**To:** design
**Subject:** Kick-off, table-top hydraulic wooden excavator kit

Our dealers, mostly model shops and museum shops, want a working excavator that a customer builds at home and then digs with. It will be a wooden kit, worked by hand through water pressure, with a display stand so that a built one can sit on the dealer's shelf. Plan for 500 kits a year.

**What it must do**
- Scoop 50 g of dry, loose sand and carry it at full reach, standing free.
- Reach the ground at least 340 mm ahead of its tracks, and dig at least 170 mm below them.
- Slew at least 45° each way.
- Follow a brisk hand at 60°/s in slew, 45°/s at the boom, 60°/s at the stick and 90°/s at the bucket.
- Have a cab with two opening doors that stay shut during work. The tracks needn't drive.

**What it connects to**
Our hand controller is a separate product. It has five water lines in hose of 6 mm outside and 3 mm inside diameter. Each line moves up to 5.5 ml, at 1.8 bar in steady use and 3.5 bar under a firm push. It draws back by suction only.

**Limits**
- Footprint on the shelf, with stand: 280 x 180 mm.
- Mass with stand, without controller and water: 1.2 kg.
- The unbuilt pieces lie in a box of 300 x 200 mm inside.
- The builder has glue, a screwdriver, a spanner and side cutters.
- Anything that holds water must come out again after the glue has set.
- Used indoors, with some spilt water when the lines are filled.

**Our means**
We have a small model-making workshop with saws, a router, a laser cutter, printers and a lathe. Regular suppliers do moulding, casting, sheet metal, turned parts, rubber goods, springs, fasteners and packaging.

The designer's answer:

## What the water can do

A line carries a fixed amount of work, pressure times volume, so a larger bore buys no torque. I take the smallest common cylinder that swallows 5.5 ml: a 5 ml disposable syringe of 12 mm bore. Its area is 113 mm², so 1.8 bar gives 20 N and 3.5 bar gives 40 N. Suction gives at most 0.1 N/mm² x 113 = 11 N, less about 2.5 N of seal friction. So I don't let any return stroke rest on suction alone.

Three lines work boom, stick and bucket. The other two push the slew, one each way.

## Choices at the brief's limits

| Choice | Taken | Rejected, and why |
|---|---|---|
| Slew drive | Two racks on one pinion, lever 26 mm throughout | Crank: for the same stroke over 100° its radius is 30 mm, and its lever falls to 19 mm at the ends |
| Slew return | Two opposed syringes | One syringe: 11 N of suction at most, too little to speed the cab up, which takes an estimated 19 N |
| Slew centre | Hollow hub, 18 mm bore | Solid bolt: the arm's three 6 mm hoses would have to wind round the outside |
| Arm | Two cheeks joined by webs | Solid stack: no room for the stick and rod heads inside the boom, and more weight at full reach |
| Forming | Flat sheet, cut by laser | Moulding: tools for 61 shapes at 500 kits a year. Routing: a 3 mm cutter can't make the 1 mm slit in a cage key |

Flat pieces also suit the box. The longest, the boom cheek, is 258 mm; the stand top is 250 x 160 mm.

## Reach and depth from three lengths

The boom is 246 mm between pins, the stick 170 mm, and the bucket 61 mm to its lip. The boom's foot stands 87 mm above the ground and 55 mm ahead of the slew axis.

- Stretched out, foot to lip is 445 mm. On the ground that is √(445² − 87²) + 55 − 110 = 381 mm ahead of the tracks.
- With the boom 13° below level and the rest hanging, the depth is 246 sin 13° + 170 + 61 − 87 = 199 mm.

The cylinders need strokes of about 46, 47 and 46 mm, so the thirstiest, the stick, takes 47.2 x 113 = 5.3 ml.

## Force at each axis

Needs include a full bucket and seal friction. Those for slew, stick and bucket are estimates still to be tested.

| Axis | Lever | Push needed | Moment at 20 N |
|---|---|---|---|
| Slew | 26 mm | about 11 N, 19 N while speeding up | 0.52 N m |
| Boom | 36 mm mean | 21 N | 0.72 N m |
| Stick | 13.2 mm, rod right out | up to 22.5 N | 0.20 N m after the band |
| Bucket | 9.7 mm, rod right out | about 11 N | 0.15 N m after the band |

For the boom, arm and sand make about 0.6 N m. Over the 32 mm lever at its lowest angle that is 18.8 N, plus 2.5 N for the seal. The boom comes down by its own weight. Rubber bands of up to 4.5 N help to open stick and bucket.

The pivots are M4 screws in plain 4.2 mm holes. At 40 N, two 3 mm cheeks bear 40 / (2 x 3 x 4) = 1.7 MPa, against roughly 10 MPa for MDF, so there are no bushes; wear by the threads is to be tested. Lock nuts are run up only until the side play is gone.

## A syringe that comes out again

Each arm syringe lies in a cage of two side plates, an end plate and two hook plates. The hooks slide 4.5 mm and a barbed key locks each hook plate. Nothing in the cage is glued. The syringe lies 7.5 mm beside the pivot, so its hose passes the screw with 7.5 − 3 − 2 = 2.5 mm to spare at the stick cylinder; spacers at the bucket's leave 0.5 mm and fillers at the boom's none, so rubbing there must be tested. The price is a couple on the plunger, 40 x 7.5 = 300 N mm, with only about 15 mm of it left in the barrel at full stroke. The friction that adds isn't in the table above and must be worked out. The rod head is three layers hooked over the thumb disc.

The slew syringes hang under the tray, each in two cable ties, and come out downward when these are cut.

## A turntable of flat rings

Journal, shim, pinion, thrust ring, slew ring and cab base are bolted together through the deck by four M3 screws. The journal turns in a PTFE bush. Two PTFE washers of 46 mm take the arm's tilting moment: an estimated 0.72 N m / 46 mm = 16 N at each rim. The 1.2 mm shim leaves 0.2 mm of end play, and its thickness is chosen to suit the deck's.

The pinion has module 2 and 26 teeth. A tooth at 40 N sees about 40 / (3 x 2 x 0.34) = 20 MPa, too near the strength of MDF, so pinion and racks are POM. At 50° the driving rack meets its stop while the idle one still has 0.5 mm, so a stall there bypasses the teeth.

## Materials and processes

| Pieces | Material | Process and what it asks |
|---|---|---|
| Stand, tracks, chassis, blade, cab, nut plate, rack slides and keels, arm, cages, rod heads, bucket | MDF, 3 mm | Laser; thick shapes are layers, glued except in the rod heads. Slots follow each batch's thickness; those for glued tabs are 0.15 mm longer than the tabs |
| Racks, ledges, stops, hub rings, pinion | POM, 3 and 4 mm; shim 1.2 mm | Laser; racks tumbled so that their ends slide over the deck's slots. Bolted or captive, since the glue doesn't hold POM |
| Bush, washers | PTFE, 3 and 1 mm | Lathe, because PTFE gives off poisonous fumes under a laser; captive |
| Syringes | PP and rubber | Bought |
| Screws, nuts, magnets, ties, bands, hose | Steel, magnet alloy, nylon, rubber | Bought |

Four mm sheet for the same MDF pieces would bring the kit to about 1.3 kg, over the limit.

## Hoses

The bucket hose runs along the left boom cheek and the stick hose along the right, under cable ties. Both loop under the cab floor, which gives slack for slewing, and drop through the hub with the boom hose. A tie on the tray takes any pull on these three. All five lines leave at the rear. There is no electrical part.

## Order of building

1. Join tray and cross members; lay in ledges, racks and stops.
2. Bolt the turntable through the deck. Pin both racks at mid-stroke, point the cab base ahead and lower the deck dry. Pull the pins, try the slew, then glue.
3. Add tracks, blade and slew syringes.
4. Build the cab and lower it over the arm's hoses.
5. Pin on boom, stick and bucket with their cylinders; connect, fill and bleed; tie the hoses and hook on the bands.
6. Glue the stand and set the machine on it.

## Check against the brief

| Target | Verdict |
|---|---|
| 500 a year | Not shown: no piece needs a forming tool, but the laser's hours for 500 kits must be worked out |
| 50 g of sand | To be tested: filled level, the bucket holds about 34 ml, or 51 g at 1.5 g/ml, a thin margin. It also needs a firm push: lifting takes 21 N and folding the stick up to 22.5 N, both before the couple's friction and above the 20 N of steady use. Whether you accept that is still to be asked; if not, the arm needs longer levers where the push peaks |
| Standing free at full reach | To be tested: an estimated 60 g leans it onto its blade, so the reserve is small |
| Reach 340 mm, depth 170 mm | Met: 381 and 199 mm |
| Slew 45° each way | Met: 50° |
| Speeds | To be tested: the bucket is fastest, at about 38 mm/s of plunger on average |
| Doors | Open 184°; the magnets' hold is to be tested |
| Controller lines | Volume met: 5.3 ml at most. The arm has no stops, so where a line's last 0.2 to 0.3 ml drives it must be worked out. To be tested: whether the syringes, and the hoses pushed on without clamps, hold at 3.5 bar |
| Footprint 280 x 180 mm | Met where it stands on the shelf: 250 x 160 mm. The arm overhangs the stand; whether your limit allows that is an open question to you |
| Mass 1.2 kg | Met by estimate: 1.0 kg; a sealed kit has yet to be weighed |
| Box 300 x 200 mm | Met |
| Hand tools only | Met; the spanner needs ends of 5.5 and 7 mm |
| Water parts removable | Met for the syringes: keys on the arm, ties on the slew. To be tested: drawing the arm's hoses out from under the glued cab, and back in |
| Spilt water | Not yet met: the MDF is bare and will swell if left wet. Every MDF piece must be sealed, cut edges too, before it is packed; which sealer still lets the tabs enter their slots, the glue hold and the moving plates run free has to be tested |

Two weak spots remain. The end play lets the cab nod 0.25°, about 2 mm at the bucket. And the machine slides at roughly 3 N, so in firm sand a hand must steady the tracks. Whether loose sand stays below that must be measured.

The model that follows still has bare MDF. That holds up its release, because you expect spilt water.

design.py (build123d, millimetres) builds the pieces and their assembly, and ends with product, the parts list, where each made piece names the folder of its shop programs. Its other words: bodies: what moves as one, the first standing still; joins: how the copies of a body hold; joints: a tree, each at 0 in the pose drawn; stops: copies that meet at the end of a range; loops: pins that close a linkage; couples: gears, screws, belts and cables; springs: their two ends; cables: drawn only; order: each copy with the way it comes from, and how far; show: about six seconds of the product at work; digs: goes into the ground; yearly: how many are made in a year; spec: the ratings, loads, sizes and flows of such a product; drives: what moves each axis; tools: tool points with their payload. Part 1 of 2:

FILE: design.py
"""A water-hydraulic excavator kit of laser-cut MDF, on its stand.

Every cut piece lies flat on XY, one sheet thick. The machine faces -x; left is -y.
"""
from collections import namedtuple
from math import acos, asin, atan2, ceil, cos, degrees, floor, hypot, pi, radians, sin, sqrt, tan

from build123d import *


# ---------------------------------------------------------------- sheet and fits
T = 3                       # MDF sheet, to be set to each batch's thickness; glued slots are as wide
POM_T, THIN_POM_T = 4, 3    # POM sheets
GLUE_GAP = 0.15             # a glued slot is so much longer than its tab, for the cyanoacrylate
PLAY = 0.25                 # between plates that move past each other
SLIP = 0.2                  # a hole or slot that takes a loose piece is so much wider
TAB = 10
LEAD_IN = 0.4               # on tabs and keys
M3_HOLE, M4_HOLE = 3.2, 4.2
EYE_R = 5                   # round an M4 pivot
SIDES = (-1, 1)             # left, right

# ---------------------------------------------------------------- pose and ranges
SLEW, SLEW_RANGE = 26, (-50, 50)
BOOM, BOOM_RANGE = 47.8, (-13, 60)          # above level
STICK, STICK_RANGE = 44, (-42, 60)          # folded in, against the boom
BUCKET, BUCKET_RANGE = -54, (-95, 15)       # curled in, against the stick
RANGES = {"boom": BOOM_RANGE, "stick": STICK_RANGE, "bucket": BUCKET_RANGE}
SPEEDS = {"slew": 60, "boom": 45, "stick": 60, "bucket": 90}    # degrees a second, by hand
DOOR_SWING = 184

# ---------------------------------------------------------------- stand
STAND_L, STAND_W, STAND_H = 250, 160, 100
FINGERS_L, FINGERS_W, FINGERS_H = 9, 7, 5
FOOT_W, ARCH_H, ARCH_R = 40, 20, 10

# ---------------------------------------------------------------- tracks
TRACK_L, TRACK_SPAN, TRACK_H, TRACK_RIM = 220, 145, 40, 6.5
TRACK_RINGS, WHEEL_LAYERS = 6, 4
TREADS, TREAD_GAP, TREAD_DEPTH = 31, 7.5, 1.3
WHEEL_X = (TRACK_L - TRACK_H) / 2
WHEEL_R = TRACK_H / 2 - TRACK_RIM
WHEEL_TEETH, WHEEL_PITCH, WHEEL_TIP_R, WHEEL_ROOT_R, WHEEL_ROUND = 7, 17, 16.5, 12.5, 0.7
ROLLER_D, ROLLER_STEP, AXLE_D = 14, 22.5, 4
ROLLERS = [(k * ROLLER_STEP, (WHEEL_R - PLAY - ROLLER_D / 2) * (1 if k % 2 else -1)) for k in range(-2, 3)]
CHASSIS_Y = TRACK_SPAN / 2 - (TRACK_RINGS + 1) * T

# ---------------------------------------------------------------- chassis, heights from the track's underside
DECK_X, DECK_Z, DECK_WING = 75, 35, 14
DECK_UNDER = DECK_Z - T / 2
DECK_TAB_X, DECK_TAB = 45, 20
MEMBER_X, MEMBER_LOW, MEMBER_TAB_Y = 67, 5, 35
RACK_LIFT = 0.5                             # between a rack and the deck
TRAY_TOP = DECK_UNDER - RACK_LIFT - 2 * POM_T - T       # under rack, slide and ledge
TRAY_Z, TRAY_TAB = TRAY_TOP - T / 2, 8
TRAY_X = MEMBER_X - T / 2
TRAY_TABS_Y = (-45, -17, 17, 45)
TRAY_WAY = (-15, 28, 30, 4)                 # for the hoses and the hub's screwdriver: front, back, width, corners
HOSE_D, HOSE_STEP = 6, 6.1
HOSE_Z, HOSE_TIE_X = TRAY_Z - (T + HOSE_D) / 2, 34      # the arm's hoses lie against the tray
HOSE_PORT = (20, 7)                         # in the rear member

# ---------------------------------------------------------------- blade
BLADE_W, BLADE_X, BLADE_Z = 131, -118.8, 20
STRIP_W, STRIP_ANGLE, STRIP_TAB = 11, 33, 5
RIB_BACK, RIB_FRONT, RIB_TOP, RIB_LIP = -113, -122, (-121, 16.8), (-125, 14)
ARM_Y, ARM_LOW, ARM_WAIST, ARM_TOP = 25.5, 7, 27.5, 30.5
ARM_NECK_X, ARM_STEP_X = -107, -92
ARM_WINDOW = ((-89, 20), 34, 8)
ARM_HOLES = [(-111, 25.5), (-90, 26.5), (-72, 26.5), (-72, 12.5)]       # the second keeps a web to the window
ARM_HOLE_D = 2.2                            # the least that the beam cuts
BRACE_X, BRACE_L, BRACE_Z, BRACE_BAR = -90.5, 33, 11, 4

# ---------------------------------------------------------------- slew drive
RING_D = 60
HUB_BORE, HUB_HOSE_R = 18, 4.3                      # three hoses stand in the bore
JOURNAL_D, JOURNAL_PLAY = 36, 0.3
BUSH_D, BUSH_T, BUSH_PLAY = 41, 3, 0.3              # PTFE, floating in the deck between the washers
WASHER_D, WASHER_T, WASHER_PLAY = 46, 1, 0.8        # PTFE, on each face of the deck, and clear of the journal
HUB_PCD, HUB_ANGLES, NUT_PLATE_D = 28, (40, 140, 220, 320), 44      # an oblong: the pinion fits only in time with the cab
END_PLAY = 0.2
SHIM = T + 2 * WASHER_T + END_PLAY - POM_T
RING_Z = DECK_Z + T / 2 + WASHER_T
SHIM_Z = RING_Z - POM_T - SHIM
MODULE, PINION_TEETH, PRESSURE, BACKLASH = 2, 26, 20, 0.3
PITCH_R = MODULE * PINION_TEETH / 2
PINION_Z = SHIM_Z - THIN_POM_T / 2
STOP_X, STOP_TAB_Y, STOP_TAB = 47, 37.5, 19
STOP_MID_Y, STOP_FOOT = 46.5, 5
STOP_NECK_Y = STOP_MID_Y - STOP_FOOT / 2
STOP_CLEAR = 1                                      # under a stop's tab and beside its neck, where a rack's end passes
LEDGE_TOP = TRAY_TOP + POM_T
RACK_Z = LEDGE_TOP + T + POM_T / 2
RACK_ROOT_Y = PITCH_R + 1.25 * MODULE
RACK_TRAVEL = PITCH_R * radians(SLEW_RANGE[1])      # the driving rack meets its front stop, so a stall doesn't load the teeth
RACK_SPARE = 0.5                                    # the idle rack is then still so far from its rear stop
RACK_HALF = STOP_X - POM_T / 2 - RACK_TRAVEL
RACK_TEETH, RACK_ENDS = 9, (-42.5, 42)
TIMING_HOLE = (-12, 46)                             # a screw through tray, ledge, slide and rack holds the rack at mid-stroke
SLEW_Y, SLEW_DISC_X = 36, -35                       # the two syringes, and the thumb disc on the rack
KEELS, KEEL_LIP_X, KEEL_ROOT_R = 3, 5.5, 1.5
KEEL_TABS, KEEL_TAB = (-27, 27), 24
LEDGE_Y = SLEW_Y + KEELS * T / 2 + PLAY
LEG_SLOT_X, FLANGE_SEAT = -5, 12                    # in the tray
SLEW_TIES_X = (14, 60)
TIE_TONGUE_L, TIE_TONGUE_W, TIE_SLIT = 7, 6, 3      # in the tray

# ---------------------------------------------------------------- cab, from its front edge and the top of its base
CAB_L, CAB_W, CAB_H, CAB_R = 150, 100, 197.5, 5
CAB_Y = CAB_W / 2 - T
AXIS_X = 45.5                               # the slew axis
CAB_Z = RING_Z + THIN_POM_T + POM_T + T
KNEE_Z, LEAN, CAB_BACK_X = 74, 14.5, 134.5
FRAME, WINDOW_R, WINDOW_W = 10, 4, 75
SILL_Z, DOORWAY_X = 29.5, 70
SIDE_WINDOW = (90, 125, 84)                 # front, back, sill
VENTS, VENT_X, VENT_Z, VENT_L, VENT_STEP = 5, 115.5, 47.5, 37, 6
FRONT_X, FRONT_TABS, FRONT_WINDOW_TOP = 4, (14.5, 57), 64
NOTCH_Y, NOTCH_H = 28, 15
SCREEN_TABS = (13.5, 58.5, 103.5)
ROOF_Z, ROOF_FRONT_X, ROOF_TABS = 194, 32, (49, 117)
REAR_X, REAR_TABS, REAR_SILL = 130.7, (86, 132, 178), 122
ENGINE_X, ENGINE_TABS = 145.7, (15.5, 54)
SEAT_Z, SEAT_EDGE_X, SEAT_TABS = 70, 79, (91.5, 130.5)
RISER_X, RISER_TAB_Z = 82.7, 58.5
FLOOR_Z, FLOOR_END_X, FLOOR_TABS, FLOOR_TAB_Y = 23.7, 88, (26, 46.5, 67), 29
CUSHION_X, CUSHION_Y, CUSHION_R = 74, 29, 13
BACKREST_Y, BACKREST_SHOULDER, BACKREST_TOP = (24, 20), 126, 132
BASE_Y, BASE_END_X, STEP_Y, STEP_X = 53, 151, 58, 73
BASE_TONGUE = (-33, 8)
BASE_TABS, BASE_TAB = (40, 120), 20
DOOR_X, DOOR_Z, DOOR_RAIL = (2, 75), (21.5, 196.5), (74, 84.5)
MAGNET_D, MAGNET_T, MAGNET_FIT = 5, 3, 0.1
MAGNET_AT, MAGNET_BOSS_R = (12, 79), 6
HINGE_X, HINGE_OUT, HINGE_R = 79, 4, 3.5
HINGE_PLAY = 0.9                            # under the dome nut, which a drop of glue locks short of its floor
HINGES_Z = [42.5 + 64.5 * k for k in range(3)]
WALL_KNUCKLE_X, DOOR_KNUCKLE_X, DOOR_TAB, KNUCKLE_W = 82, 70.5, 5, 3.5
KNUCKLE_IN = 5                              # a wall knuckle's tab stands so far into the cab

# ---------------------------------------------------------------- widths of the arm, as inner faces
HEAD_Y = 1.5 * T
STICK_Y = HEAD_Y + PLAY
BOOM_Y = STICK_Y + T + PLAY
CAGE_Y = BOOM_Y + PLAY
BRACKET_Y = CAGE_Y + T + PLAY
BRACKET_OUT = BRACKET_Y + 2 * T

# ---------------------------------------------------------------- bracket, in the cab
FOOT_PIN, LIFT_PIN, BRACKET_R = (-9.5, 39.5), (-36.5, 12.5), 6
BRACKET_TOE_X, BRACKET_THROAT = -29.5, ((-15, 18.5), 16)
BRACKET_TAIL_X, BRACKET_TAB_X, BRACKET_TAB = 18, -6, 24
FILLERS, FILLER_R = 5, 4.5
FILLER_FOOT, FILLER_TAB_X, FILLER_TAB = 7.5, -25, 4

# ---------------------------------------------------------------- boom, from its foot; the tip lies toward -x
STICK_PIN, ROD_PIN, EAR_PIN = (-246, 0), (-139.5, 30.5), (-127.5, 69)
BOOM_FOOT_R, BOSS_R = 6.5, 5.5
BOOM_BACK, BOOM_BELLY = (-112.5, 65, 70), (-114.5, 37.5, 50)    # corners and their radii
BOOM_KEY = ((-125, 50.5), 14, 9)            # middle, length, angle
EAR_CORNERS = [(-138, 55.5, 8), (-152, 45), (-152, 32), (-130, 34, 10), (-108, 40), (-108, 54), (-118, 55, 9)]
WEB_L, WEB_TABS, WEB_INSET = 84, 70, 3.3
WEB_SLOT, WEB_SLOT_X, WEB_NOTCH = (28, 8), 16.5, 5
WEB_FROM_PIN = 51
TIE_HOLE_D = 3.2
BOOM_TIES = [("tip", 36, 7.5), ("tip", 72.5, 9), ("foot", 99, 11.5), ("foot", 67, 11.5), ("foot", 34, 9)]   # end, distance, height of the hole

# ---------------------------------------------------------------- stick, from its pivot; the tip lies toward -y
TAIL_PIN, CURL_PIN = (-16, 27.5), (-32.5, -20)
ROCKER_PIN, BUCKET_PIN = (-13.5, -154), (-13.5, -169)
STICK_NOSE, STICK_NECK, STICK_THROAT = (-34.5, 7, 70), (-24.5, -31, 6), (-5, -11, 22)
STICK_HEEL = (-5, 12, 30)
STICK_WINDOW = ((-18.5, 12.5), (-25.5, -6.5), 8.5)
STICK_WEBS = [((-21.2, -29.5), (-16.8, -134)), ((-8.7, -29.5), (-11.5, -134))]     # first and last tab
STICK_WEB_L, STICK_WEB_TABS, STICK_WEB_SLOT = 124, 52.3, (48, 4)
STICK_WEB_HOLE_X = 57
SPACER_D, SPACERS = 8, 3

# ---------------------------------------------------------------- cylinder: x from the cage's pin toward the rod
OFFSET = 7.5                                # of the syringe from the pins
CAGE_L, CAGE_H, CAGE_NOSE_X, CAGE_R = 87, 25, 12.5, 3
CAGE_WINDOW = (47.5, 47, 8.5)               # middle, length, width
END_X = 16.5
HOOK_ROW = 9                                # hook plates and keys, from the syringe's axis
HOOKS, HOOK_X, HOOK_STEP, HOOK_L, HOOK_SLIDE, HOOK_H = 3, 17, 25, 9, 4.5, 2.5
KEY_X, KEY_W, KEY_OUT, KEY_HEAD = 78.5, 4, 2.5, 5.2
TONGUE_L, TONGUE_W, TONGUE_SLIT = 19, 1.3, 1    # the key's spring
BARB_H, BARB_LAND = 0.8, 0.5
HORN_W, HORN_H, HORN_NECK = 6.5, 5, 3.5
FLANGE_SLOT = (2.3, 13)
HEAD_L, HEAD_H, DISC_X, DISC_SLOT = 26.5, 20, 20.2, 17
HEAD_NOTCH, NOTCH_W, NOTCH_D = ((14.5, 12.5), (10.5, 16.5)), 1.6, 2.4
HEAD_BROW = (17, 19.5, 14)
STEM_SLOT, CORE_SLOT = 1.4, 12

# ---------------------------------------------------------------- 5 ml three-part syringe with a 6% Luer nozzle, ISO 7886
BORE, BARREL_D, BARREL_L = 12, 13.7, 66.5
FLANGE = (25.5, 15.4, 2)
COLLAR_D, COLLAR_L, LUER_D, LUER_L, LUER_BORE = 6.8, 3, 4, 7.5, 2
PLUNGER_L, PISTON_L, DISC_D, DISC_T, RIB_W, RIB_T = 76, 8, 15, 1.6, 11.4, 1.1
SHOULDER_X = END_X + T / 2
FLANGE_X = SHOULDER_X + BARREL_L - FLANGE[2] / 2
FORCE, PEAK_FORCE = 20, 40                  # newtons on a plunger
PEAK_BAR = round(10 * PEAK_FORCE / (pi * BORE ** 2 / 4), 1)

# ---------------------------------------------------------------- bucket, from its pivot
LINK_L, LINK_BOW = 31.5, 6.8
LINK_PIN = (0, -34.8)
BUCKET_RIBS, BUCKET_EARS = 5, 3             # ribs on each side of the ears
BUCKET_BACK = [(2.5, -9.5), (13, -36), (54, -30), (61, -5.5)]
BUCKET_MOUTH, BUCKET_BROW, BUCKET_NOSE = (34, -16.3), (9.5, -6.8), (5, -5.8)
BUCKET_SCOOP = [(13, -5), (14, -24), (31.5, -40.3), (50.5, -28), (59.5, -5)]
BUCKET_KEY = ((9, -19.5), 8, 98)
BUCKET_EAR = [(1.5, -17, 18), (9, -38, 12), (20, -41), (13, -26), (8, -8)]

# ---------------------------------------------------------------- small bought parts
SCREW_HEAD = {3: (5.6, 2.4), 4: (8, 3.1)}   # ISO 7045
NUT = {3: (5.5, 2.4, 4), 4: (7, 3.2, 5)}    # ISO 10511: across flats, hexagon, height
DOME_NUT = (5.5, 2.4, 6, 5.2, 3.6)          # DIN 1587 M3: across flats, hexagon, height, dome, thread
TIE_W, TIE_T, TIE_HEAD = 2.5, 1, (4.4, 3)
BAND_D = 1.2
KNOT_D, KNOT_TAIL = 3, 4
BAND_PULL = 4.5                             # newtons, with the rod right out


# ================================================================ plane geometry
Eye = namedtuple("Eye", "x y r")


def turned(point, angle, origin=(0, 0)):
    """The point, turned anticlockwise and then moved to origin."""
    c, s = cos(radians(angle)), sin(radians(angle))
    return origin[0] + point[0] * c - point[1] * s, origin[1] + point[0] * s + point[1] * c


def heading(a, b):
    return degrees(atan2(b[1] - a[1], b[0] - a[0]))


def distance(a, b):
    return hypot(b[0] - a[0], b[1] - a[1])


def middle(a, b):
    return (a[0] + b[0]) / 2, (a[1] + b[1]) / 2


def tangent(a, b):
    """The straight edge from one corner or eye to the next, going anticlockwise."""
    ra, rb = (n.r if isinstance(n, Eye) else 0 for n in (a, b))
    angle = heading(a, b) - degrees(asin((rb - ra) / distance(a, b)))
    return turned((0, -ra), angle, a), turned((0, -rb), angle, b)


def outline(*nodes):
    """A face, anticlockwise round corners (x, y), rounded corners (x, y, radius) and eyes."""
    edges = [tangent(a, b) for a, b in zip(nodes, nodes[1:] + nodes[:1])]
    with BuildSketch() as sketch:
        with BuildLine():
            for node, before, after in zip(nodes, edges[-1:] + edges, edges):
                Line(*after)
                if isinstance(node, Eye):
                    TangentArc(before[1], after[0], tangent=Vector(before[1]) - Vector(before[0]))
        make_face()
        for node in nodes:
            if len(node) == 3 and not isinstance(node, Eye):
                fillet(sketch.vertices().sort_by_distance(node[:2])[0], node[2])
    return sketch.sketch


def symmetric(*half):
    """A face from its right half, listed upward."""
    return outline(*half, *[(-n[0], *n[1:]) for n in reversed(half)])


def fingers(points, length, angle=0):
    with Locations(*points):
        Rectangle(length, T, rotation=angle)


def tabs(points, length=TAB, angle=0, width=T):
    """Each stands out of the face, and has a lead-in at its tip."""
    centre = faces()[0].center()
    with BuildSketch(mode=Mode.PRIVATE) as tab:
        Rectangle(length, width)
        chamfer(tab.vertices().group_by(Axis.Y)[-1], LEAD_IN)
    for x, y in points:
        inward = turned((centre.X - x, centre.Y - y), -angle)[1] > 0
        with Locations((x, y)):
            add(tab.sketch, rotation=angle + 180 * inward)


def slots(points, length=TAB, angle=0, width=T):
    with Locations(*points):
        Rectangle(length, width, rotation=angle, mode=Mode.SUBTRACT)


def mortises(points, length=TAB, angle=0, width=T):
    """For glued tabs of that length."""
    slots(points, length + GLUE_GAP, angle, width)


def holes(points, d):
    with Locations(*points):
        Circle(d / 2, mode=Mode.SUBTRACT)


def panel(x0, x1, y0, y1, r=0, mode=Mode.ADD):
    with Locations(middle((x0, y0), (x1, y1))):
        if r:
            RectangleRounded(x1 - x0, y1 - y0, r, mode=mode)
        else:
            Rectangle(x1 - x0, y1 - y0, mode=mode)


# ================================================================ stand
def stand_fingers(length, count):
    """Middles of the fingers that a wall puts through the top."""
    return [length * (k / count - (count - 1) / count / 2) for k in range(1, count, 2)]


CORNER_FINGERS = [STAND_H / 2 + z for z in stand_fingers(STAND_H, FINGERS_H)]


def make_stand_top():
    with BuildPart() as part:
        with BuildSketch():
            Rectangle(STAND_L, STAND_W)
            slots([(x, s * (STAND_W - T) / 2) for x in stand_fingers(STAND_L, FINGERS_L) for s in SIDES], STAND_L / FINGERS_L)
            slots([(s * (STAND_L - T) / 2, y) for y in stand_fingers(STAND_W, FINGERS_W) for s in SIDES], STAND_W / FINGERS_W, 90)
        extrude(amount=T)
    return part.part


def make_stand_side():
    with BuildPart() as part:
        with BuildSketch():
            panel(-STAND_L / 2, STAND_L / 2, 0, STAND_H - T)
            fingers([(x, STAND_H - T / 2) for x in stand_fingers(STAND_L, FINGERS_L)], STAND_L / FINGERS_L)
            slots([(s * (STAND_L - T) / 2, z) for z in CORNER_FINGERS for s in SIDES], STAND_H / FINGERS_H, 90)
            RectangleRounded(STAND_L - 2 * FOOT_W, 2 * ARCH_H, ARCH_R, mode=Mode.SUBTRACT)
        extrude(amount=T)
    return part.part


def make_stand_end():
    with BuildPart() as part:
        with BuildSketch():
            panel(T - STAND_W / 2, STAND_W / 2 - T, 0, STAND_H - T)
            fingers([(y, STAND_H - T / 2) for y in stand_fingers(STAND_W, FINGERS_W)], STAND_W / FINGERS_W)
            fingers([(s * (STAND_W - T) / 2, z) for z in CORNER_FINGERS for s in SIDES], STAND_H / FINGERS_H, 90)
            RectangleRounded(STAND_W - 2 * FOOT_W, 2 * ARCH_H, ARCH_R, mode=Mode.SUBTRACT)
        extrude(amount=T)
    return part.part


# ================================================================ tracks
def tread():
    """The track's outline, with its grooves evenly spaced all round from the middle of the top. It stands on a cleat under each wheel."""
    r = TRACK_H / 2
    with BuildLine() as loop:
        Line((0, r), (-WHEEL_X, r))
        ThreePointArc((-WHEEL_X, r), (-WHEEL_X - r, 0), (-WHEEL_X, -r))
        Line((-WHEEL_X, -r), (WHEEL_X, -r))
        ThreePointArc((WHEEL_X, -r), (WHEEL_X + r, 0), (WHEEL_X, r))
        Line((WHEEL_X, r), (0, r))
    path = loop.wire()
    grooves = [(path.param_at_point((0, r)) + k / TREADS) % 1 for k in range(TREADS)]
    with BuildSketch() as sketch:
        SlotOverall(TRACK_L, TRACK_H)
        with Locations(*[Location(path @ at, heading((0, 0), tuple(path % at))) for at in grooves]):
            Rectangle(TREAD_GAP, 2 * TREAD_DEPTH, mode=Mode.SUBTRACT)
    return sketch.sketch


def make_track_plate():
    with BuildPart() as part:
        with BuildSketch():
            add(tread())
            holes([(-WHEEL_X, 0), (WHEEL_X, 0), *ROLLERS], AXLE_D)
            mortises([(s * MEMBER_X, 0) for s in SIDES], angle=90)
            mortises([(s * DECK_TAB_X, DECK_Z - TRACK_H / 2) for s in SIDES], DECK_TAB)
            mortises([(0, TRAY_Z - TRACK_H / 2)], TRAY_TAB)
        extrude(amount=T)
    return part.part


def make_track_ring():
    with BuildPart() as part:
        with BuildSketch():
            add(tread())
            SlotCenterToCenter(2 * WHEEL_X, 2 * WHEEL_R, mode=Mode.SUBTRACT)
        extrude(amount=T)
    return part.part


def make_track_wheel():
    angles = [(k - (WHEEL_TEETH - 1) / 2) * WHEEL_PITCH for k in range(WHEEL_TEETH)]
    tips = [Eye(*turned((WHEEL_TIP_R - WHEEL_ROUND, 0), a), WHEEL_ROUND) for a in angles]
    gullets = [(*turned((WHEEL_ROOT_R, 0), a + WHEEL_PITCH / 2), WHEEL_ROUND) for a in angles[:-1]]
    first, last = (turned((WHEEL_ROOT_R, 0), s * WHEEL_TEETH * WHEEL_PITCH / 2) for s in SIDES)
    with BuildPart() as part:
        with BuildSketch():
            Circle(WHEEL_R - PLAY)
            add(outline((0, 0), first, *[node for pair in zip(tips, [*gullets, last]) for node in pair]))
            Circle(AXLE_D / 2, mode=Mode.SUBTRACT)
        extrude(amount=T)
    return part.part


def make_track_roller():
    with BuildPart() as part:
        with BuildSketch():
            Circle(ROLLER_D / 2)
            Circle(AXLE_D / 2, mode=Mode.SUBTRACT)
        extrude(amount=T)
    return part.part


# ================================================================ chassis
# The slew syringes lie against the tray, and push against the rear member
SLEW_Z = TRAY_Z - (T + BARREL_D) / 2
SLEW_FLANGE_X = TRAY_X - BARREL_L + FLANGE[2] / 2
HOSES_W = 2 * HOSE_STEP + HOSE_D


def make_deck():
    wing = -DECK_X - DECK_WING
    with BuildPart() as part:
        with BuildSketch():
            add(outline((wing, -CHASSIS_Y), (DECK_X, -CHASSIS_Y), (DECK_X, CHASSIS_Y), (wing, CHASSIS_Y),
                        (-DECK_X, CHASSIS_Y - DECK_WING), (-DECK_X, DECK_WING - CHASSIS_Y)))
            tabs([(e * DECK_TAB_X, s * (CHASSIS_Y + T / 2)) for e in SIDES for s in SIDES], DECK_TAB)
            mortises([(e * MEMBER_X, s * MEMBER_TAB_Y) for e in SIDES for s in SIDES], angle=90)
            slots([(e * STOP_X, s * STOP_TAB_Y) for e in SIDES for s in SIDES], STOP_TAB + SLIP, 90, POM_T + SLIP)
            holes([(0, 0)], BUSH_D + BUSH_PLAY)
        extrude(amount=T)
    return part.part


def member():
    """What the two cross members have in common."""
    with BuildSketch() as sketch:
        panel(-CHASSIS_Y, CHASSIS_Y, MEMBER_LOW, DECK_UNDER)
        tabs([(s * MEMBER_TAB_Y, DECK_Z) for s in SIDES])
        tabs([(s * (CHASSIS_Y + T / 2), TRACK_H / 2) for s in SIDES], angle=90)
        mortises([(y, TRAY_Z) for y in TRAY_TABS_Y], TRAY_TAB)
    return sketch.sketch


def make_front_member():
    with BuildPart() as part:
        with BuildSketch():
            add(member())
            mortises([(s * ARM_Y, BLADE_Z) for s in SIDES], angle=90)
        extrude(amount=T)
    return part.part


def make_rear_member():
    with BuildPart() as part:
        with BuildSketch():
            add(member())
            with Locations((0, HOSE_Z)):
                SlotOverall(*HOSE_PORT, mode=Mode.SUBTRACT)
            # The slew syringes' nozzles go in from below
            with Locations(*[(s * SLEW_Y, MEMBER_LOW) for s in SIDES]):
                SlotCenterToCenter(2 * (SLEW_Z - MEMBER_LOW), COLLAR_D + 2 * SLIP, rotation=90, mode=Mode.SUBTRACT)
        extrude(amount=T)
    return part.part


def tie_tongue(x, y, width):
    """From below, a tie's loop is pushed up through the slit and slid over the tongue to x, so nothing is threaded blind."""
    root = x + TIE_W / 2
    panel(root - TIE_TONGUE_L - TIE_SLIT, root, y - width / 2 - TIE_SLIT, y + width / 2 + TIE_SLIT, mode=Mode.SUBTRACT)
    panel(root - TIE_TONGUE_L, root, y - width / 2, y + width / 2)


def make_tray():
    """Carries the ledges. The slew syringes and the arm's hoses are tied up against it"""
    front, back, width, corner = TRAY_WAY
    leg = KEELS * T / 2 + 2 * PLAY
    with BuildPart() as part:
        with BuildSketch():
            Rectangle(2 * TRAY_X, 2 * CHASSIS_Y)
            tabs([(0, s * (CHASSIS_Y + T / 2)) for s in SIDES], TRAY_TAB)
            tabs([(e * MEMBER_X, y) for e in SIDES for y in TRAY_TABS_Y], TRAY_TAB, 90)
            slots([(e * STOP_X, s * STOP_MID_Y) for e in SIDES for s in SIDES], STOP_FOOT + SLIP, 90, POM_T + SLIP)
            holes([(TIMING_HOLE[0], s * TIMING_HOLE[1]) for s in SIDES], M3_HOLE)
            panel(front, back, -width / 2, width / 2, corner, Mode.SUBTRACT)
            tie_tongue(HOSE_TIE_X, 0, HOSES_W)
            for y in (-SLEW_Y, SLEW_Y):
                panel(-TRAY_X, LEG_SLOT_X, y - leg, y + leg, mode=Mode.SUBTRACT)
                slots([(SLEW_FLANGE_X, y)], FLANGE_SEAT, 90, FLANGE_SLOT[0])
                for x in SLEW_TIES_X:
                    tie_tongue(x, y, TIE_TONGUE_W)
        extrude(amount=T)
    return part.part


# ================================================================ blade
def strip_frames():
    """Middle of each strip's face, and the way that its back looks."""
    hinge = (BLADE_X, BLADE_Z + STRIP_W / 2)
    x, z = turned((0, STRIP_W / 2), STRIP_ANGLE, hinge)
    return [((x, 2 * BLADE_Z - z), -STRIP_ANGLE), ((BLADE_X, BLADE_Z), 0), ((x, z), STRIP_ANGLE)]


def make_blade_strip():
    with BuildPart() as part:
        with BuildSketch():
            Rectangle(BLADE_W - 2 * T, STRIP_W)
            tabs([(s * (BLADE_W - T) / 2, 0) for s in SIDES], STRIP_TAB, 90)
            mortises([(s * ARM_Y, 0) for s in SIDES], STRIP_TAB, 90)
        extrude(amount=T)
    return part.part


def make_blade_rib():
    top, lip = ([(x, BLADE_Z + s * z) for s in SIDES] for x, z in (RIB_TOP, RIB_LIP))
    with BuildPart() as part:
        with BuildSketch():
            with BuildLine():
                ThreePointArc(top[0], (RIB_BACK, BLADE_Z), top[1])
                Line(top[1], lip[1])
                ThreePointArc(lip[1], (RIB_FRONT, BLADE_Z), lip[0])
                Line(lip[0], top[0])
            make_face()
            for at, angle in strip_frames():
                mortises([turned((T / 2, 0), angle, at)], STRIP_TAB, angle + 90)
        extrude(amount=T)
    return part.part


def make_blade_arm():
    low, _, high = strip_frames()
    knee = T * tan(radians(STRIP_ANGLE / 2)) + STRIP_W / 2
    rear = -MEMBER_X - T / 2
    at, length, width = ARM_WINDOW
    with BuildPart() as part:
        with BuildSketch():
            add(outline(turned((T, 1 - STRIP_W / 2), low[1], low[0]), (ARM_NECK_X, ARM_LOW), (rear, ARM_LOW), (rear, ARM_TOP, T),
                        (ARM_STEP_X, ARM_TOP), (ARM_STEP_X, ARM_WAIST), (ARM_NECK_X, ARM_WAIST, 10),
                        turned((T, STRIP_W / 2 - 1), high[1], high[0]), (BLADE_X + T, BLADE_Z + knee), (BLADE_X + T, BLADE_Z - knee)))
            for face, angle in strip_frames():
                tabs([turned((T, 0), angle, face)], STRIP_TAB, angle + 90, 2 * T)
            tabs([(-MEMBER_X, BLADE_Z)], angle=90)
            with Locations(at):
                RectangleRounded(length, width, T, mode=Mode.SUBTRACT)
            mortises([(BRACE_X, BRACE_Z)], 2 * TAB)
            holes(ARM_HOLES, ARM_HOLE_D)
        extrude(amount=T)
    return part.part


def make_blade_brace():
    width = 2 * ARM_Y - T
    inner = (BRACE_L - 2 * BRACE_BAR, width - 2 * BRACE_BAR)
    with BuildPart() as part:
        with BuildSketch():
            Rectangle(BRACE_L, width)
            Rectangle(*inner, mode=Mode.SUBTRACT)
            for s in SIDES:
                Rectangle(hypot(*inner), BRACE_BAR, rotation=s * heading((0, 0), inner))
            tabs([(0, s * ARM_Y) for s in SIDES], 2 * TAB)
        extrude(amount=T)
    return part.part


# ================================================================ slew drive
HUB_POINTS = [turned((HUB_PCD / 2, 0), angle) for angle in HUB_ANGLES]


def hub_holes(origin=(0, 0), angle=0):
    holes([origin], HUB_BORE)
    holes([turned(p, angle, origin) for p in HUB_POINTS], M3_HOLE)


def hub_layer(d, thickness):
    with BuildPart() as part:
        with BuildSketch():
            Circle(d / 2)
            hub_holes()
        extrude(amount=thickness)
    return part.part


def make_slew_ring():
    return hub_layer(RING_D, POM_T)


def make_thrust_ring():
    """Turns on the upper washer."""
    return hub_layer(RING_D, THIN_POM_T)


def make_slew_journal():
    """Turns in the bush"""
    return hub_layer(JOURNAL_D, POM_T)


def make_slew_shim():
    """Sets the hub's end play, to suit the deck's thickness"""
    return hub_layer(JOURNAL_D, SHIM)


def liner(d, thickness, play):
    with BuildPart() as part:
        with BuildSketch():
            Circle(d / 2)
            holes([(0, 0)], JOURNAL_D + play)
        extrude(amount=thickness)
    return part.part


def make_slew_bush():
    """Lines the deck's hole all round, and takes the teeth's push"""
    return liner(BUSH_D, BUSH_T, JOURNAL_PLAY)


def make_slew_washer():
    """The two take the arm's tilting moment; the lower one lies inside the pinion's root circle"""
    return liner(WASHER_D, WASHER_T, WASHER_PLAY)


def make_nut_plate():
    """Holds the hub's nuts under the cab's floor, so that the screws are worked from below"""
    with BuildPart() as part:
        with BuildSketch():
            Circle(NUT_PLATE_D / 2)
            holes([(0, 0)], HUB_BORE)
            with Locations(*HUB_POINTS):
                RegularPolygon((NUT[3][0] + SLIP) / 2, 6, major_radius=False, mode=Mode.SUBTRACT)
        extrude(amount=T)
    return part.part


def make_slew_pinion():
    """Driven by both racks. Its solid web bears on the lower washer and holds the hub down"""
    base, root, tip = PITCH_R * cos(radians(PRESSURE)), PITCH_R - 1.25 * MODULE, PITCH_R + MODULE

    def flank(r, side):
        roll, pitch_roll = acos(base / max(r, base)), radians(PRESSURE)
        half = (pi * MODULE - BACKLASH) / 4 / PITCH_R + tan(pitch_roll) - pitch_roll - tan(roll) + roll
        return turned((r, 0), side * degrees(half))

    with BuildSketch() as tooth:
        with BuildLine():
            for s in SIDES:
                Line(flank(root - 1, s), flank(base, s))
                ThreePointArc(flank(base, s), flank(PITCH_R, s), flank(tip, s))
            Line(flank(tip, -1), flank(tip, 1))
            Line(flank(root - 1, -1), flank(root - 1, 1))
        make_face()
    with BuildPart() as part:
        with BuildSketch():
            Circle(root)
            with PolarLocations(0, PINION_TEETH):
                add(tooth.sketch)
            hub_holes()
        extrude(amount=THIN_POM_T)
    return part.part


def rack_back(side_play):
    """What a rack and its slide have in common: the wide part ends at the stops."""
    neck = STOP_NECK_Y - STOP_CLEAR
    panel(*RACK_ENDS, RACK_ROOT_Y, neck)
    panel(-RACK_HALF, RACK_HALF - RACK_SPARE, neck, CHASSIS_Y - side_play)
    holes([TIMING_HOLE], M3_HOLE)


def make_slew_rack():
    """Lies on its slide, keyed on the keel's tabs, and runs along the deck and the track plate.
    It is tumbled, so that its ends slide over the edges of the deck's slots"""
    root, tip = RACK_ROOT_Y, PITCH_R - MODULE
    half = [(pi * MODULE - BACKLASH) / 4 + (y - PITCH_R) * tan(radians(PRESSURE)) for y in (root, tip)]
    with BuildPart() as part:
        with BuildSketch() as sketch:
            rack_back(PLAY)
            with GridLocations(pi * MODULE, 0, RACK_TEETH, 1):
                Polygon((-half[1], tip), (half[1], tip), (half[0], root), (-half[0], root), align=None)
            fillet(sketch.vertices().filter_by(lambda v: abs(v.Y - root) < 0.01 and RACK_ENDS[0] + 1 < v.X < RACK_ENDS[1] - 1), 0.3 * MODULE)
            slots([(x, SLEW_Y) for x in KEEL_TABS], KEEL_TAB + SLIP, width=KEELS * T + SLIP)
        extrude(amount=POM_T)
    return part.part


def make_rack_slide():
    """Glued on the keel, it runs on the ledge and stays clear of the track plate"""
    with BuildPart() as part:
        with BuildSketch():
            rack_back(3 * PLAY)
            mortises([(x, SLEW_Y) for x in KEEL_TABS], KEEL_TAB, width=KEELS * T)
        extrude(amount=T)
    return part.part


def make_rack_ledge():
    """Lies on the tray under the stops. The slide runs on it, and the keel along its edge"""
    with BuildPart() as part:
        with BuildSketch():
            panel(PLAY - TRAY_X, TRAY_X - PLAY, LEDGE_Y, CHASSIS_Y)
            slots([(s * STOP_X, STOP_MID_Y) for s in SIDES], STOP_FOOT + SLIP, 90, POM_T + SLIP)
            holes([TIMING_HOLE], M3_HOLE)
        extrude(amount=POM_T)
    return part.part


def make_rack_stop():
    """Its foot passes through ledge and tray, and the deck holds it down. Its tab stays inside the deck, clear of the rack that slides along below."""
    foot = POM_T + T
    with BuildPart() as part:
        with BuildSketch():
            panel(STOP_NECK_Y, CHASSIS_Y, LEDGE_TOP, DECK_UNDER)
            tabs([(STOP_TAB_Y, DECK_Z)], STOP_TAB)
            tabs([(STOP_MID_Y, LEDGE_TOP - foot / 2)], STOP_FOOT, width=foot)
            panel(STOP_TAB_Y - STOP_TAB / 2, STOP_NECK_Y, DECK_UNDER, DECK_UNDER + STOP_CLEAR, mode=Mode.SUBTRACT)
        extrude(amount=POM_T)
    return part.part


def make_rack_keel():
    """Drives and guides the rack. The thumb disc comes up into the slot between its leg and its lip"""
    nose, tail = RACK_ENDS
    under, gap, tab = TRAY_TOP + TIE_T + 2 * SLIP, (DISC_T + PLAY) / 2, T + POM_T - 2 * PLAY
    foot, lip, roof = SLEW_Z - DISC_D / 2 + 1, SLEW_Z + RIB_W / 2 + PLAY, SLEW_Z + DISC_D / 2 + KEEL_ROOT_R
    leg_x, lip_x, heel_x = SLEW_DISC_X - gap, SLEW_DISC_X + gap, SLEW_DISC_X + KEEL_LIP_X
    with BuildPart() as part:
        with BuildSketch():
            add(outline((nose, foot, 1), (leg_x, foot, 1), (leg_x, roof, KEEL_ROOT_R), (lip_x, roof), (lip_x, lip, LEAD_IN), (heel_x, lip, 1),
                        (heel_x, under, T), (tail, under, 1), (tail, LEDGE_TOP), (nose, LEDGE_TOP)))
            tabs([(x, LEDGE_TOP + tab / 2) for x in KEEL_TABS], KEEL_TAB, width=tab)
        extrude(amount=T)
    return part.part


# ================================================================ cab
SCREEN_FOOT = (FRONT_X - T / 2, KNEE_Z + T * sin(radians(LEAN)))
SCREEN_L = (ROOF_Z - T / 2 - SCREEN_FOOT[1]) / cos(radians(LEAN))
FLOOR_UNDER = FLOOR_Z - T / 2
WALL_Y = CAB_Y + T / 2


def slope_x(z, inset=0):
    """Where the cab's leaning front, or a line inset from it, lies at this height."""
    return (z - KNEE_Z) * tan(radians(LEAN)) + inset / cos(radians(LEAN))


def wall_tabs(heights):
    tabs([(s * WALL_Y, z) for z in heights for s in SIDES], angle=90)


def make_cab_base():
    """Its length lies along y."""
    tongue_x, tongue_y = BASE_TONGUE
    with BuildPart() as part:
        with BuildSketch():
            add(symmetric((tongue_y, tongue_x), (tongue_y, BRACKET_TOE_X), (BRACKET_OUT + 0.5, BRACKET_TOE_X), (CAB_W / 2 + 1, -1, 3),
                          (STEP_Y, -1, 4), (STEP_Y, STEP_X, 4), (BASE_Y, STEP_X), (BASE_Y, BASE_END_X)))
            mortises([(s * WALL_Y, x) for x in BASE_TABS for s in SIDES], BASE_TAB, 90)
            mortises([(s * (BRACKET_Y + T), BRACKET_TAB_X) for s in SIDES], BRACKET_TAB, 90, 2 * T)
            mortises([(0, FILLER_TAB_X)], FILLER_TAB, 90, FILLERS * T)
            hub_holes((0, AXIS_X), 90)
        extrude(amount=T)
    return part.part


def make_cab_side():
    head = CAB_H - FRAME
    front, back, sill = SIDE_WINDOW
    with BuildPart() as part:
        with BuildSketch():
            add(outline((0, 0), (CAB_L, 0), (CAB_L, KNEE_Z, CAB_R), (CAB_BACK_X, KNEE_Z), (CAB_BACK_X, CAB_H, CAB_R),
                        (slope_x(CAB_H), CAB_H, CAB_R), (0, KNEE_Z)))
            tabs([(x, -T / 2) for x in BASE_TABS], BASE_TAB)
            add(outline((FRAME, SILL_Z, WINDOW_R), (DOORWAY_X, SILL_Z, WINDOW_R), (DOORWAY_X, head, WINDOW_R),
                        (slope_x(head) + FRAME, head, WINDOW_R), (FRAME, KNEE_Z)), mode=Mode.SUBTRACT)
            with Locations(MAGNET_AT):
                Circle(MAGNET_BOSS_R)
            holes([MAGNET_AT], MAGNET_D + MAGNET_FIT)
            panel(front, back, sill, head, WINDOW_R, Mode.SUBTRACT)
            with Locations((VENT_X, VENT_Z)), GridLocations(0, VENT_STEP, 1, VENTS):
                SlotOverall(VENT_L, T, mode=Mode.SUBTRACT)
            mortises([*[(FRONT_X, z) for z in FRONT_TABS], *[(REAR_X, z) for z in REAR_TABS],
                      *[(ENGINE_X, z) for z in ENGINE_TABS], (RISER_X, RISER_TAB_Z)], angle=90)
            mortises([*[(x, ROOF_Z) for x in ROOF_TABS], *[(x, SEAT_Z) for x in SEAT_TABS], *[(x, FLOOR_Z) for x in FLOOR_TABS]])
            mortises([turned((T / 2, s), -LEAN, SCREEN_FOOT) for s in SCREEN_TABS], angle=90 - LEAN)
            mortises([(WALL_KNUCKLE_X, z) for z in HINGES_Z], DOOR_TAB)
        extrude(amount=T)
    return part.part


def make_cab_front():
    with BuildPart() as part:
        with BuildSketch():
            panel(-CAB_Y, CAB_Y, 0, KNEE_Z)
            wall_tabs(FRONT_TABS)
            panel(-WINDOW_W / 2, WINDOW_W / 2, SILL_Z, FRONT_WINDOW_TOP, T, Mode.SUBTRACT)
            # The bracket passes in the middle, and a hose on each side of it.
            RectangleRounded(2 * NOTCH_Y, 2 * NOTCH_H, CAB_R, mode=Mode.SUBTRACT)
            Rectangle(2 * BRACKET_OUT, 2 * FLOOR_UNDER, mode=Mode.SUBTRACT)
            mortises([(s * FLOOR_TAB_Y, FLOOR_Z) for s in SIDES])
        extrude(amount=T)
    return part.part


def make_windscreen():
    with BuildPart() as part:
        with BuildSketch():
            panel(-CAB_Y, CAB_Y, 0, SCREEN_L)
            wall_tabs(SCREEN_TABS)
            panel(-WINDOW_W / 2, WINDOW_W / 2, FRAME, SCREEN_L - FRAME, WINDOW_R, Mode.SUBTRACT)
        extrude(amount=T)
    return part.part


def make_roof():
    with BuildPart() as part:
        with BuildSketch():
            panel(-CAB_Y, CAB_Y, ROOF_FRONT_X, CAB_BACK_X)
            wall_tabs(ROOF_TABS)
        extrude(amount=T)
    return part.part


def make_rear_wall():
    top = ROOF_Z - T / 2
    with BuildPart() as part:
        with BuildSketch():
            panel(-CAB_Y, CAB_Y, SEAT_Z + T / 2, top)
            wall_tabs(REAR_TABS)
            panel(-WINDOW_W / 2, WINDOW_W / 2, REAR_SILL, top - FRAME, WINDOW_R, Mode.SUBTRACT)
        extrude(amount=T)
    return part.part


def make_engine_wall():
    with BuildPart() as part:
        with BuildSketch():
            panel(-CAB_Y, CAB_Y, 0, SEAT_Z - T / 2)
            wall_tabs(ENGINE_TABS)
        extrude(amount=T)
    return part.part


def make_seat_deck():
    with BuildPart() as part:
        with BuildSketch():
            panel(-CAB_Y, CAB_Y, SEAT_EDGE_X, ENGINE_X + T / 2)
            wall_tabs(SEAT_TABS)
        extrude(amount=T)
    return part.part


def make_seat_riser():
    with BuildPart() as part:
        with BuildSketch():
            panel(-CAB_Y, CAB_Y, FLOOR_Z + T / 2, SEAT_Z - T / 2)
            wall_tabs([RISER_TAB_Z])
            tabs([(s * FLOOR_TAB_Y, FLOOR_Z) for s in SIDES])
            # The lowest hinges' tabs stand in these notches.
            slots([(s * CAB_Y, HINGES_Z[0]) for s in SIDES], 2 * (KNUCKLE_IN + SLIP), width=T + SLIP)
        extrude(amount=T)
    return part.part


def make_cab_floor():
    with BuildPart() as part:
        with BuildSketch():
            panel(-CAB_Y, CAB_Y, FRONT_X + T / 2, FLOOR_END_X)
            wall_tabs(FLOOR_TABS)
            tabs([(s * FLOOR_TAB_Y, FRONT_X) for s in SIDES])
            mortises([(s * FLOOR_TAB_Y, RISER_X) for s in SIDES])
        extrude(amount=T)
    return part.part


def make_seat_pan():
    with BuildPart() as part:
        with BuildSketch():
            add(symmetric((CUSHION_Y, CUSHION_X, CUSHION_R), (BACKREST_Y[0] + 2, REAR_X - T / 2, WINDOW_R)))
        extrude(amount=T)
    return part.part


def make_backrest():
    low, high = BACKREST_Y
    foot = SEAT_Z + 1.5 * T
    with BuildPart() as part:
        with BuildSketch() as sketch:
            with BuildLine():
                Polyline((-high, BACKREST_SHOULDER), (-low, foot), (low, foot), (high, BACKREST_SHOULDER))
                ThreePointArc((high, BACKREST_SHOULDER), (0, BACKREST_TOP), (-high, BACKREST_SHOULDER))
            make_face()
            fillet(sketch.vertices().group_by(Axis.Y)[-1], CAB_R)
        extrude(amount=T)
    return part.part


def make_door():
    (front, back), (low, high) = DOOR_X, DOOR_Z
    with BuildPart() as part:
        with BuildSketch():
            add(outline((front, low, CAB_R), (back, low, CAB_R), (back, high, CAB_R), (slope_x(high) + front, high, CAB_R), (front, KNEE_Z)))
            panel(front + FRAME, back - FRAME + 1, low + FRAME, DOOR_RAIL[0], WINDOW_R, Mode.SUBTRACT)
            add(outline((slope_x(DOOR_RAIL[1], FRAME) + front, DOOR_RAIL[1], WINDOW_R), (back - FRAME + 1, DOOR_RAIL[1], WINDOW_R),
                        (back - FRAME + 1, high - FRAME, WINDOW_R), (slope_x(high - FRAME, FRAME) + front, high - FRAME, WINDOW_R)), mode=Mode.SUBTRACT)
            holes([MAGNET_AT], MAGNET_D + MAGNET_FIT)
            mortises([(DOOR_KNUCKLE_X, z + T) for z in HINGES_Z], DOOR_TAB)
        extrude(amount=T)
    return part.part


def make_wall_knuckle():
    """The hinge pin is at the origin, the cab's side toward +y."""
    x = WALL_KNUCKLE_X - HINGE_X
    with BuildPart() as part:
        with BuildSketch():
            panel(-1, x + DOOR_TAB / 2 + 0.5, HINGE_OUT - KNUCKLE_W, HINGE_OUT)
            Circle(HINGE_R)
            tabs([(x, HINGE_OUT + (T + KNUCKLE_IN) / 2)], DOOR_TAB, width=T + KNUCKLE_IN)
            holes([(0, 0)], M3_HOLE)
        extrude(amount=T)
    return part.part


def make_door_knuckle():
    """The hinge pin is at the origin, the door toward +y."""
    x, face = DOOR_KNUCKLE_X - HINGE_X, HINGE_OUT - T
    with BuildPart() as part:
        with BuildSketch():
            add(outline((0, -HINGE_R), (0, face), (x - DOOR_TAB / 2 - 1, face), (x - DOOR_TAB / 2 - 1, face - KNUCKLE_W, 2)))
            Circle(HINGE_R)
            tabs([(x, face + T / 2)], DOOR_TAB)
            holes([(0, 0)], M3_HOLE)
        extrude(amount=T)
    return part.part

def make_bracket():
    face = FRONT_X - T / 2
    throat, radius = BRACKET_THROAT
    with BuildPart() as part:
        with BuildSketch():
            add(outline((BRACKET_TOE_X, 0), (BRACKET_TAIL_X, 0), (BRACKET_TAIL_X, FLOOR_UNDER), (face, FLOOR_UNDER), (face, SILL_Z),
                        Eye(*FOOT_PIN, BRACKET_R), (*throat, radius), Eye(*LIFT_PIN, BRACKET_R)))
            tabs([(BRACKET_TAB_X, -T / 2)], BRACKET_TAB)
            holes([FOOT_PIN, LIFT_PIN], M4_HOLE)
        extrude(amount=T)
    return part.part


def make_bracket_filler():
    with BuildPart() as part:
        with BuildSketch():
            add(outline((BRACKET_TOE_X, 0), (BRACKET_TOE_X + FILLER_FOOT, 0), Eye(*LIFT_PIN, FILLER_R)))
            tabs([(FILLER_TAB_X, -T / 2)], FILLER_TAB)
            holes([LIFT_PIN], M4_HOLE)
        extrude(amount=T)
    return part.part


# ================================================================ boom
BOOM_FOOT, BOOM_TIP = Eye(0, 0, BOOM_FOOT_R), Eye(*STICK_PIN, EYE_R)
# Each straight edge, from its pin toward the bend, and the side on which the boom lies.
BOOM_EDGES = {"foot back": (*tangent(BOOM_FOOT, BOOM_BACK), 1), "tip back": (*tangent(BOOM_BACK, BOOM_TIP)[::-1], -1),
              "tip belly": (*tangent(BOOM_TIP, BOOM_BELLY), 1), "foot belly": (*tangent(BOOM_BELLY, BOOM_FOOT)[::-1], -1)}


def on_boom(edge, along, inward):
    start, end, side = BOOM_EDGES[edge]
    return turned((along, side * inward), heading(start, end), start)


def edge_angle(edge):
    return heading(*BOOM_EDGES[edge][:2])


def make_boom_cheek():
    key_at, key_l, key_angle = BOOM_KEY
    with BuildPart() as part:
        with BuildSketch():
            add(outline(BOOM_FOOT, BOOM_BACK, BOOM_TIP, BOOM_BELLY))
            with Locations(ROD_PIN):
                Circle(BOSS_R)
            holes([(0, 0), STICK_PIN, ROD_PIN], M4_HOLE)
            for edge in BOOM_EDGES:
                mortises([on_boom(edge, WEB_FROM_PIN + s * WEB_TABS / 2, WEB_INSET) for s in SIDES], angle=edge_angle(edge))
            mortises([key_at], key_l, key_angle)
            holes([on_boom(f"{end} belly", along, height) for end, along, height in BOOM_TIES], TIE_HOLE_D)
        extrude(amount=T)
    return part.part


def make_boom_web():
    with BuildPart() as part:
        with BuildSketch():
            Rectangle(WEB_L, 2 * BOOM_Y)
            tabs([(e * WEB_TABS / 2, s * (BOOM_Y + T / 2)) for e in SIDES for s in SIDES])
            with GridLocations(2 * WEB_SLOT_X, 0, 2, 1):
                SlotOverall(*WEB_SLOT, mode=Mode.SUBTRACT)
            with GridLocations(WEB_L, 0, 2, 1):
                SlotOverall(2 * WEB_NOTCH, WEB_SLOT[1], mode=Mode.SUBTRACT)
        extrude(amount=T)
    return part.part


def make_boom_ear():
    """Carries the stick cylinder, and narrows the boom to the rod head's width."""
    key_at, key_l, key_angle = BOOM_KEY
    with BuildPart() as part:
        with BuildSketch():
            add(outline(Eye(*EAR_PIN, EYE_R), *EAR_CORNERS[:3], Eye(*ROD_PIN, BOSS_R), *EAR_CORNERS[3:]))
            holes([EAR_PIN, ROD_PIN], M4_HOLE)
            mortises([key_at], key_l, key_angle)
        extrude(amount=T)
    return part.part


def make_boom_key():
    with BuildPart() as part:
        with BuildSketch() as sketch:
            Rectangle(BOOM_KEY[1], 2 * (BOOM_Y + T))
            chamfer(sketch.vertices(), LEAD_IN)
        extrude(amount=T)
    return part.part


# ================================================================ stick
def make_stick_cheek():
    a, b, width = STICK_WINDOW
    with BuildPart() as part:
        with BuildSketch():
            add(outline(Eye(*BUCKET_PIN, EYE_R), STICK_THROAT, Eye(0, 0, EYE_R), STICK_HEEL, Eye(*TAIL_PIN, EYE_R),
                        STICK_NOSE, Eye(*CURL_PIN, EYE_R), STICK_NECK))
            holes([(0, 0), TAIL_PIN, CURL_PIN, ROCKER_PIN, BUCKET_PIN], M4_HOLE)
            SlotCenterPoint(middle(a, b), a, width, mode=Mode.SUBTRACT)
            for top, low in STICK_WEBS:
                angle = heading(top, low)
                mortises([turned((k * STICK_WEB_TABS, 0), angle, middle(top, low)) for k in (-1, 0, 1)], angle=angle)
        extrude(amount=T)
    return part.part


def make_stick_web():
    with BuildPart() as part:
        with BuildSketch():
            Rectangle(STICK_WEB_L, 2 * STICK_Y)
            tabs([(k * STICK_WEB_TABS, s * (STICK_Y + T / 2)) for k in (-1, 0, 1) for s in SIDES])
            with GridLocations(STICK_WEB_TABS + 1, 0, 2, 1):
                SlotOverall(*STICK_WEB_SLOT, mode=Mode.SUBTRACT)
            holes([(s * STICK_WEB_HOLE_X, 0) for s in SIDES], STICK_WEB_SLOT[1])
        extrude(amount=T)
    return part.part


def make_stick_spacer():
    with BuildPart() as part:
        with BuildSketch():
            Circle(SPACER_D / 2)
            holes([(0, 0)], M4_HOLE)
        extrude(amount=T)
    return part.part


# ================================================================ cylinders
HOOK_NECKS = [HOOK_X + k * HOOK_STEP + HOOK_SLIDE for k in range(HOOKS)]
CAGE_OUT = CAGE_Y + T


def make_cage_side():
    top = CAGE_H - EYE_R
    window_x, window_l, window_w = CAGE_WINDOW
    with BuildPart() as part:
        with BuildSketch():
            add(outline(Eye(0, 0, EYE_R), (CAGE_L, -EYE_R, CAGE_R), (CAGE_L, top, CAGE_R), (CAGE_NOSE_X, top, CAGE_R)))
            holes([(0, 0)], M4_HOLE)
            with Locations((window_x, OFFSET)):
                SlotOverall(window_l, window_w, mode=Mode.SUBTRACT)
            slots([(END_X, OFFSET)], TAB + SLIP, 90, T + SLIP)
            slots([(FLANGE_X, OFFSET)], FLANGE_SLOT[1], 90, FLANGE_SLOT[0])
            slots([(x + (HOOK_L + PLAY) / 2, OFFSET + s * HOOK_ROW) for x in HOOK_NECKS for s in SIDES], HOOK_L + PLAY, width=T + SLIP)
            slots([(KEY_X, OFFSET + s * HOOK_ROW) for s in SIDES], KEY_W + SLIP, 90, T + SLIP)
        extrude(amount=T)
    return part.part


def make_cage_hook_plate():
    """Its hooks pass through the cage's sides and slide toward the pin."""
    window_x, window_l, window_w = CAGE_WINDOW
    under = CAGE_OUT + PLAY
    with BuildPart() as part:
        with BuildSketch():
            panel(SHOULDER_X + PLAY, KEY_X - T / 2 - PLAY, -CAGE_Y, CAGE_Y)
            for x in HOOK_NECKS:
                back, top = x + HOOK_L - HOOK_SLIDE, under + HOOK_H
                hook = outline((x, CAGE_Y), (back, CAGE_Y), (back, top, 2), (x - HOOK_SLIDE, top, 1), (x - HOOK_SLIDE, under), (x, under))
                add([hook, hook.rotate(Axis.X, 180)])
            with Locations((window_x, 0)):
                SlotOverall(window_l, window_w - 1, mode=Mode.SUBTRACT)
        extrude(amount=T, dir=(0, 0, 1))
    return part.part


def make_cage_end():
    """The nozzle passes at the origin; the horn on top takes the rubber band."""
    top = HOOK_ROW + T / 2
    with BuildPart() as part:
        with BuildSketch():
            Rectangle(2 * CAGE_Y, 2 * top)
            tabs([(s * (CAGE_Y + T / 2), 0) for s in SIDES], angle=90)
            panel(-HORN_NECK / 2, HORN_NECK / 2, top, top + HORN_H)
            panel(-HORN_W / 2, HORN_W / 2, top + HORN_H / 2, top + HORN_H, 0.8)
            holes([(0, 0)], COLLAR_D + 2 * SLIP)
        extrude(amount=T)
    return part.part


def make_cage_key():
    """Keeps a hook plate from sliding back. Its head stays outside the cage's right side, and its barb snaps out behind the left side.
    The barb's back is square, so a push on the end doesn't free it: a fingernail presses the barb in first, with about 1 N."""
    end, back, top = CAGE_OUT + KEY_OUT, CAGE_OUT + SLIP, KEY_W / 2
    with BuildPart() as part:
        with BuildSketch():
            add(outline((-CAGE_OUT, -top), (end, -top, 1), (end, top - LEAD_IN), (back + BARB_LAND, top + BARB_H), (back, top + BARB_H), (back, top), (-CAGE_OUT, top)))
            add(outline((-end, -KEY_HEAD / 2, 1.5), (-CAGE_OUT, -KEY_HEAD / 2), (-CAGE_OUT, KEY_HEAD / 2), (-end, KEY_HEAD / 2, 1.5)))
            with Locations((end, top - TONGUE_W - TONGUE_SLIT / 2)):
                SlotOverall(2 * TONGUE_L, TONGUE_SLIT, mode=Mode.SUBTRACT)
        extrude(amount=T)
    return part.part


def rod_head(stem):
    """The pin is at the origin, the cage toward +x; stem is the way for the plunger's ribs."""
    eye, mouth = HEAD_NOTCH
    with BuildSketch() as sketch:
        add(outline(Eye(0, 0, EYE_R), (HEAD_L, -EYE_R, CAGE_R), (HEAD_L, HEAD_H, CAGE_R), HEAD_BROW))
        holes([(0, 0)], M4_HOLE)
        slots([(DISC_X, OFFSET)], DISC_SLOT, 90, DISC_T + PLAY)
        panel(DISC_X, HEAD_L, OFFSET - stem / 2, OFFSET + stem / 2, mode=Mode.SUBTRACT)
        holes([eye], NOTCH_D)
        slots([middle(eye, mouth)], distance(eye, mouth), heading(eye, mouth), NOTCH_W)
    return sketch.sketch


def make_head_plate():
    with BuildPart() as part:
        extrude(rod_head(STEM_SLOT), amount=T)
    return part.part


def make_head_core():
    with BuildPart() as part:
        extrude(rod_head(CORE_SLOT), amount=T)
    return part.part


# ================================================================ bucket
def make_link():
    with BuildPart() as part:
        with BuildSketch():
            with BuildLine(mode=Mode.PRIVATE) as bow:
                ThreePointArc((0, 0), (LINK_L / 2, LINK_BOW), (LINK_L, 0))
            SlotArc(bow.line.edge(), 2 * EYE_R)
            holes([(0, 0), (LINK_L, 0)], M4_HOLE)
        extrude(amount=T, dir=(0, 0, 1))
    return part.part


def bucket_shape(hollow):
    key_at, key_l, key_angle = BUCKET_KEY
    with BuildSketch() as sketch:
        with BuildLine():
            way = (0.03, -1)
            for a, b in zip(BUCKET_BACK, BUCKET_BACK[1:]):
                way = TangentArc(a, b, tangent=way) % 1
            ThreePointArc(BUCKET_BACK[-1], BUCKET_MOUTH, BUCKET_BROW)
            ThreePointArc(BUCKET_BROW, BUCKET_NOSE, BUCKET_BACK[0])
        make_face()
        if hollow:
            with BuildLine():
                Polyline(*BUCKET_SCOOP[3:], *BUCKET_SCOOP[:2])
                ThreePointArc(*BUCKET_SCOOP[1:4])
            make_face(mode=Mode.SUBTRACT)
        mortises([key_at], key_l, key_angle)
    return sketch.sketch


def make_bucket_side():
    with BuildPart() as part:
        extrude(bucket_shape(hollow=False), amount=T, dir=(0, 0, 1))
    return part.part
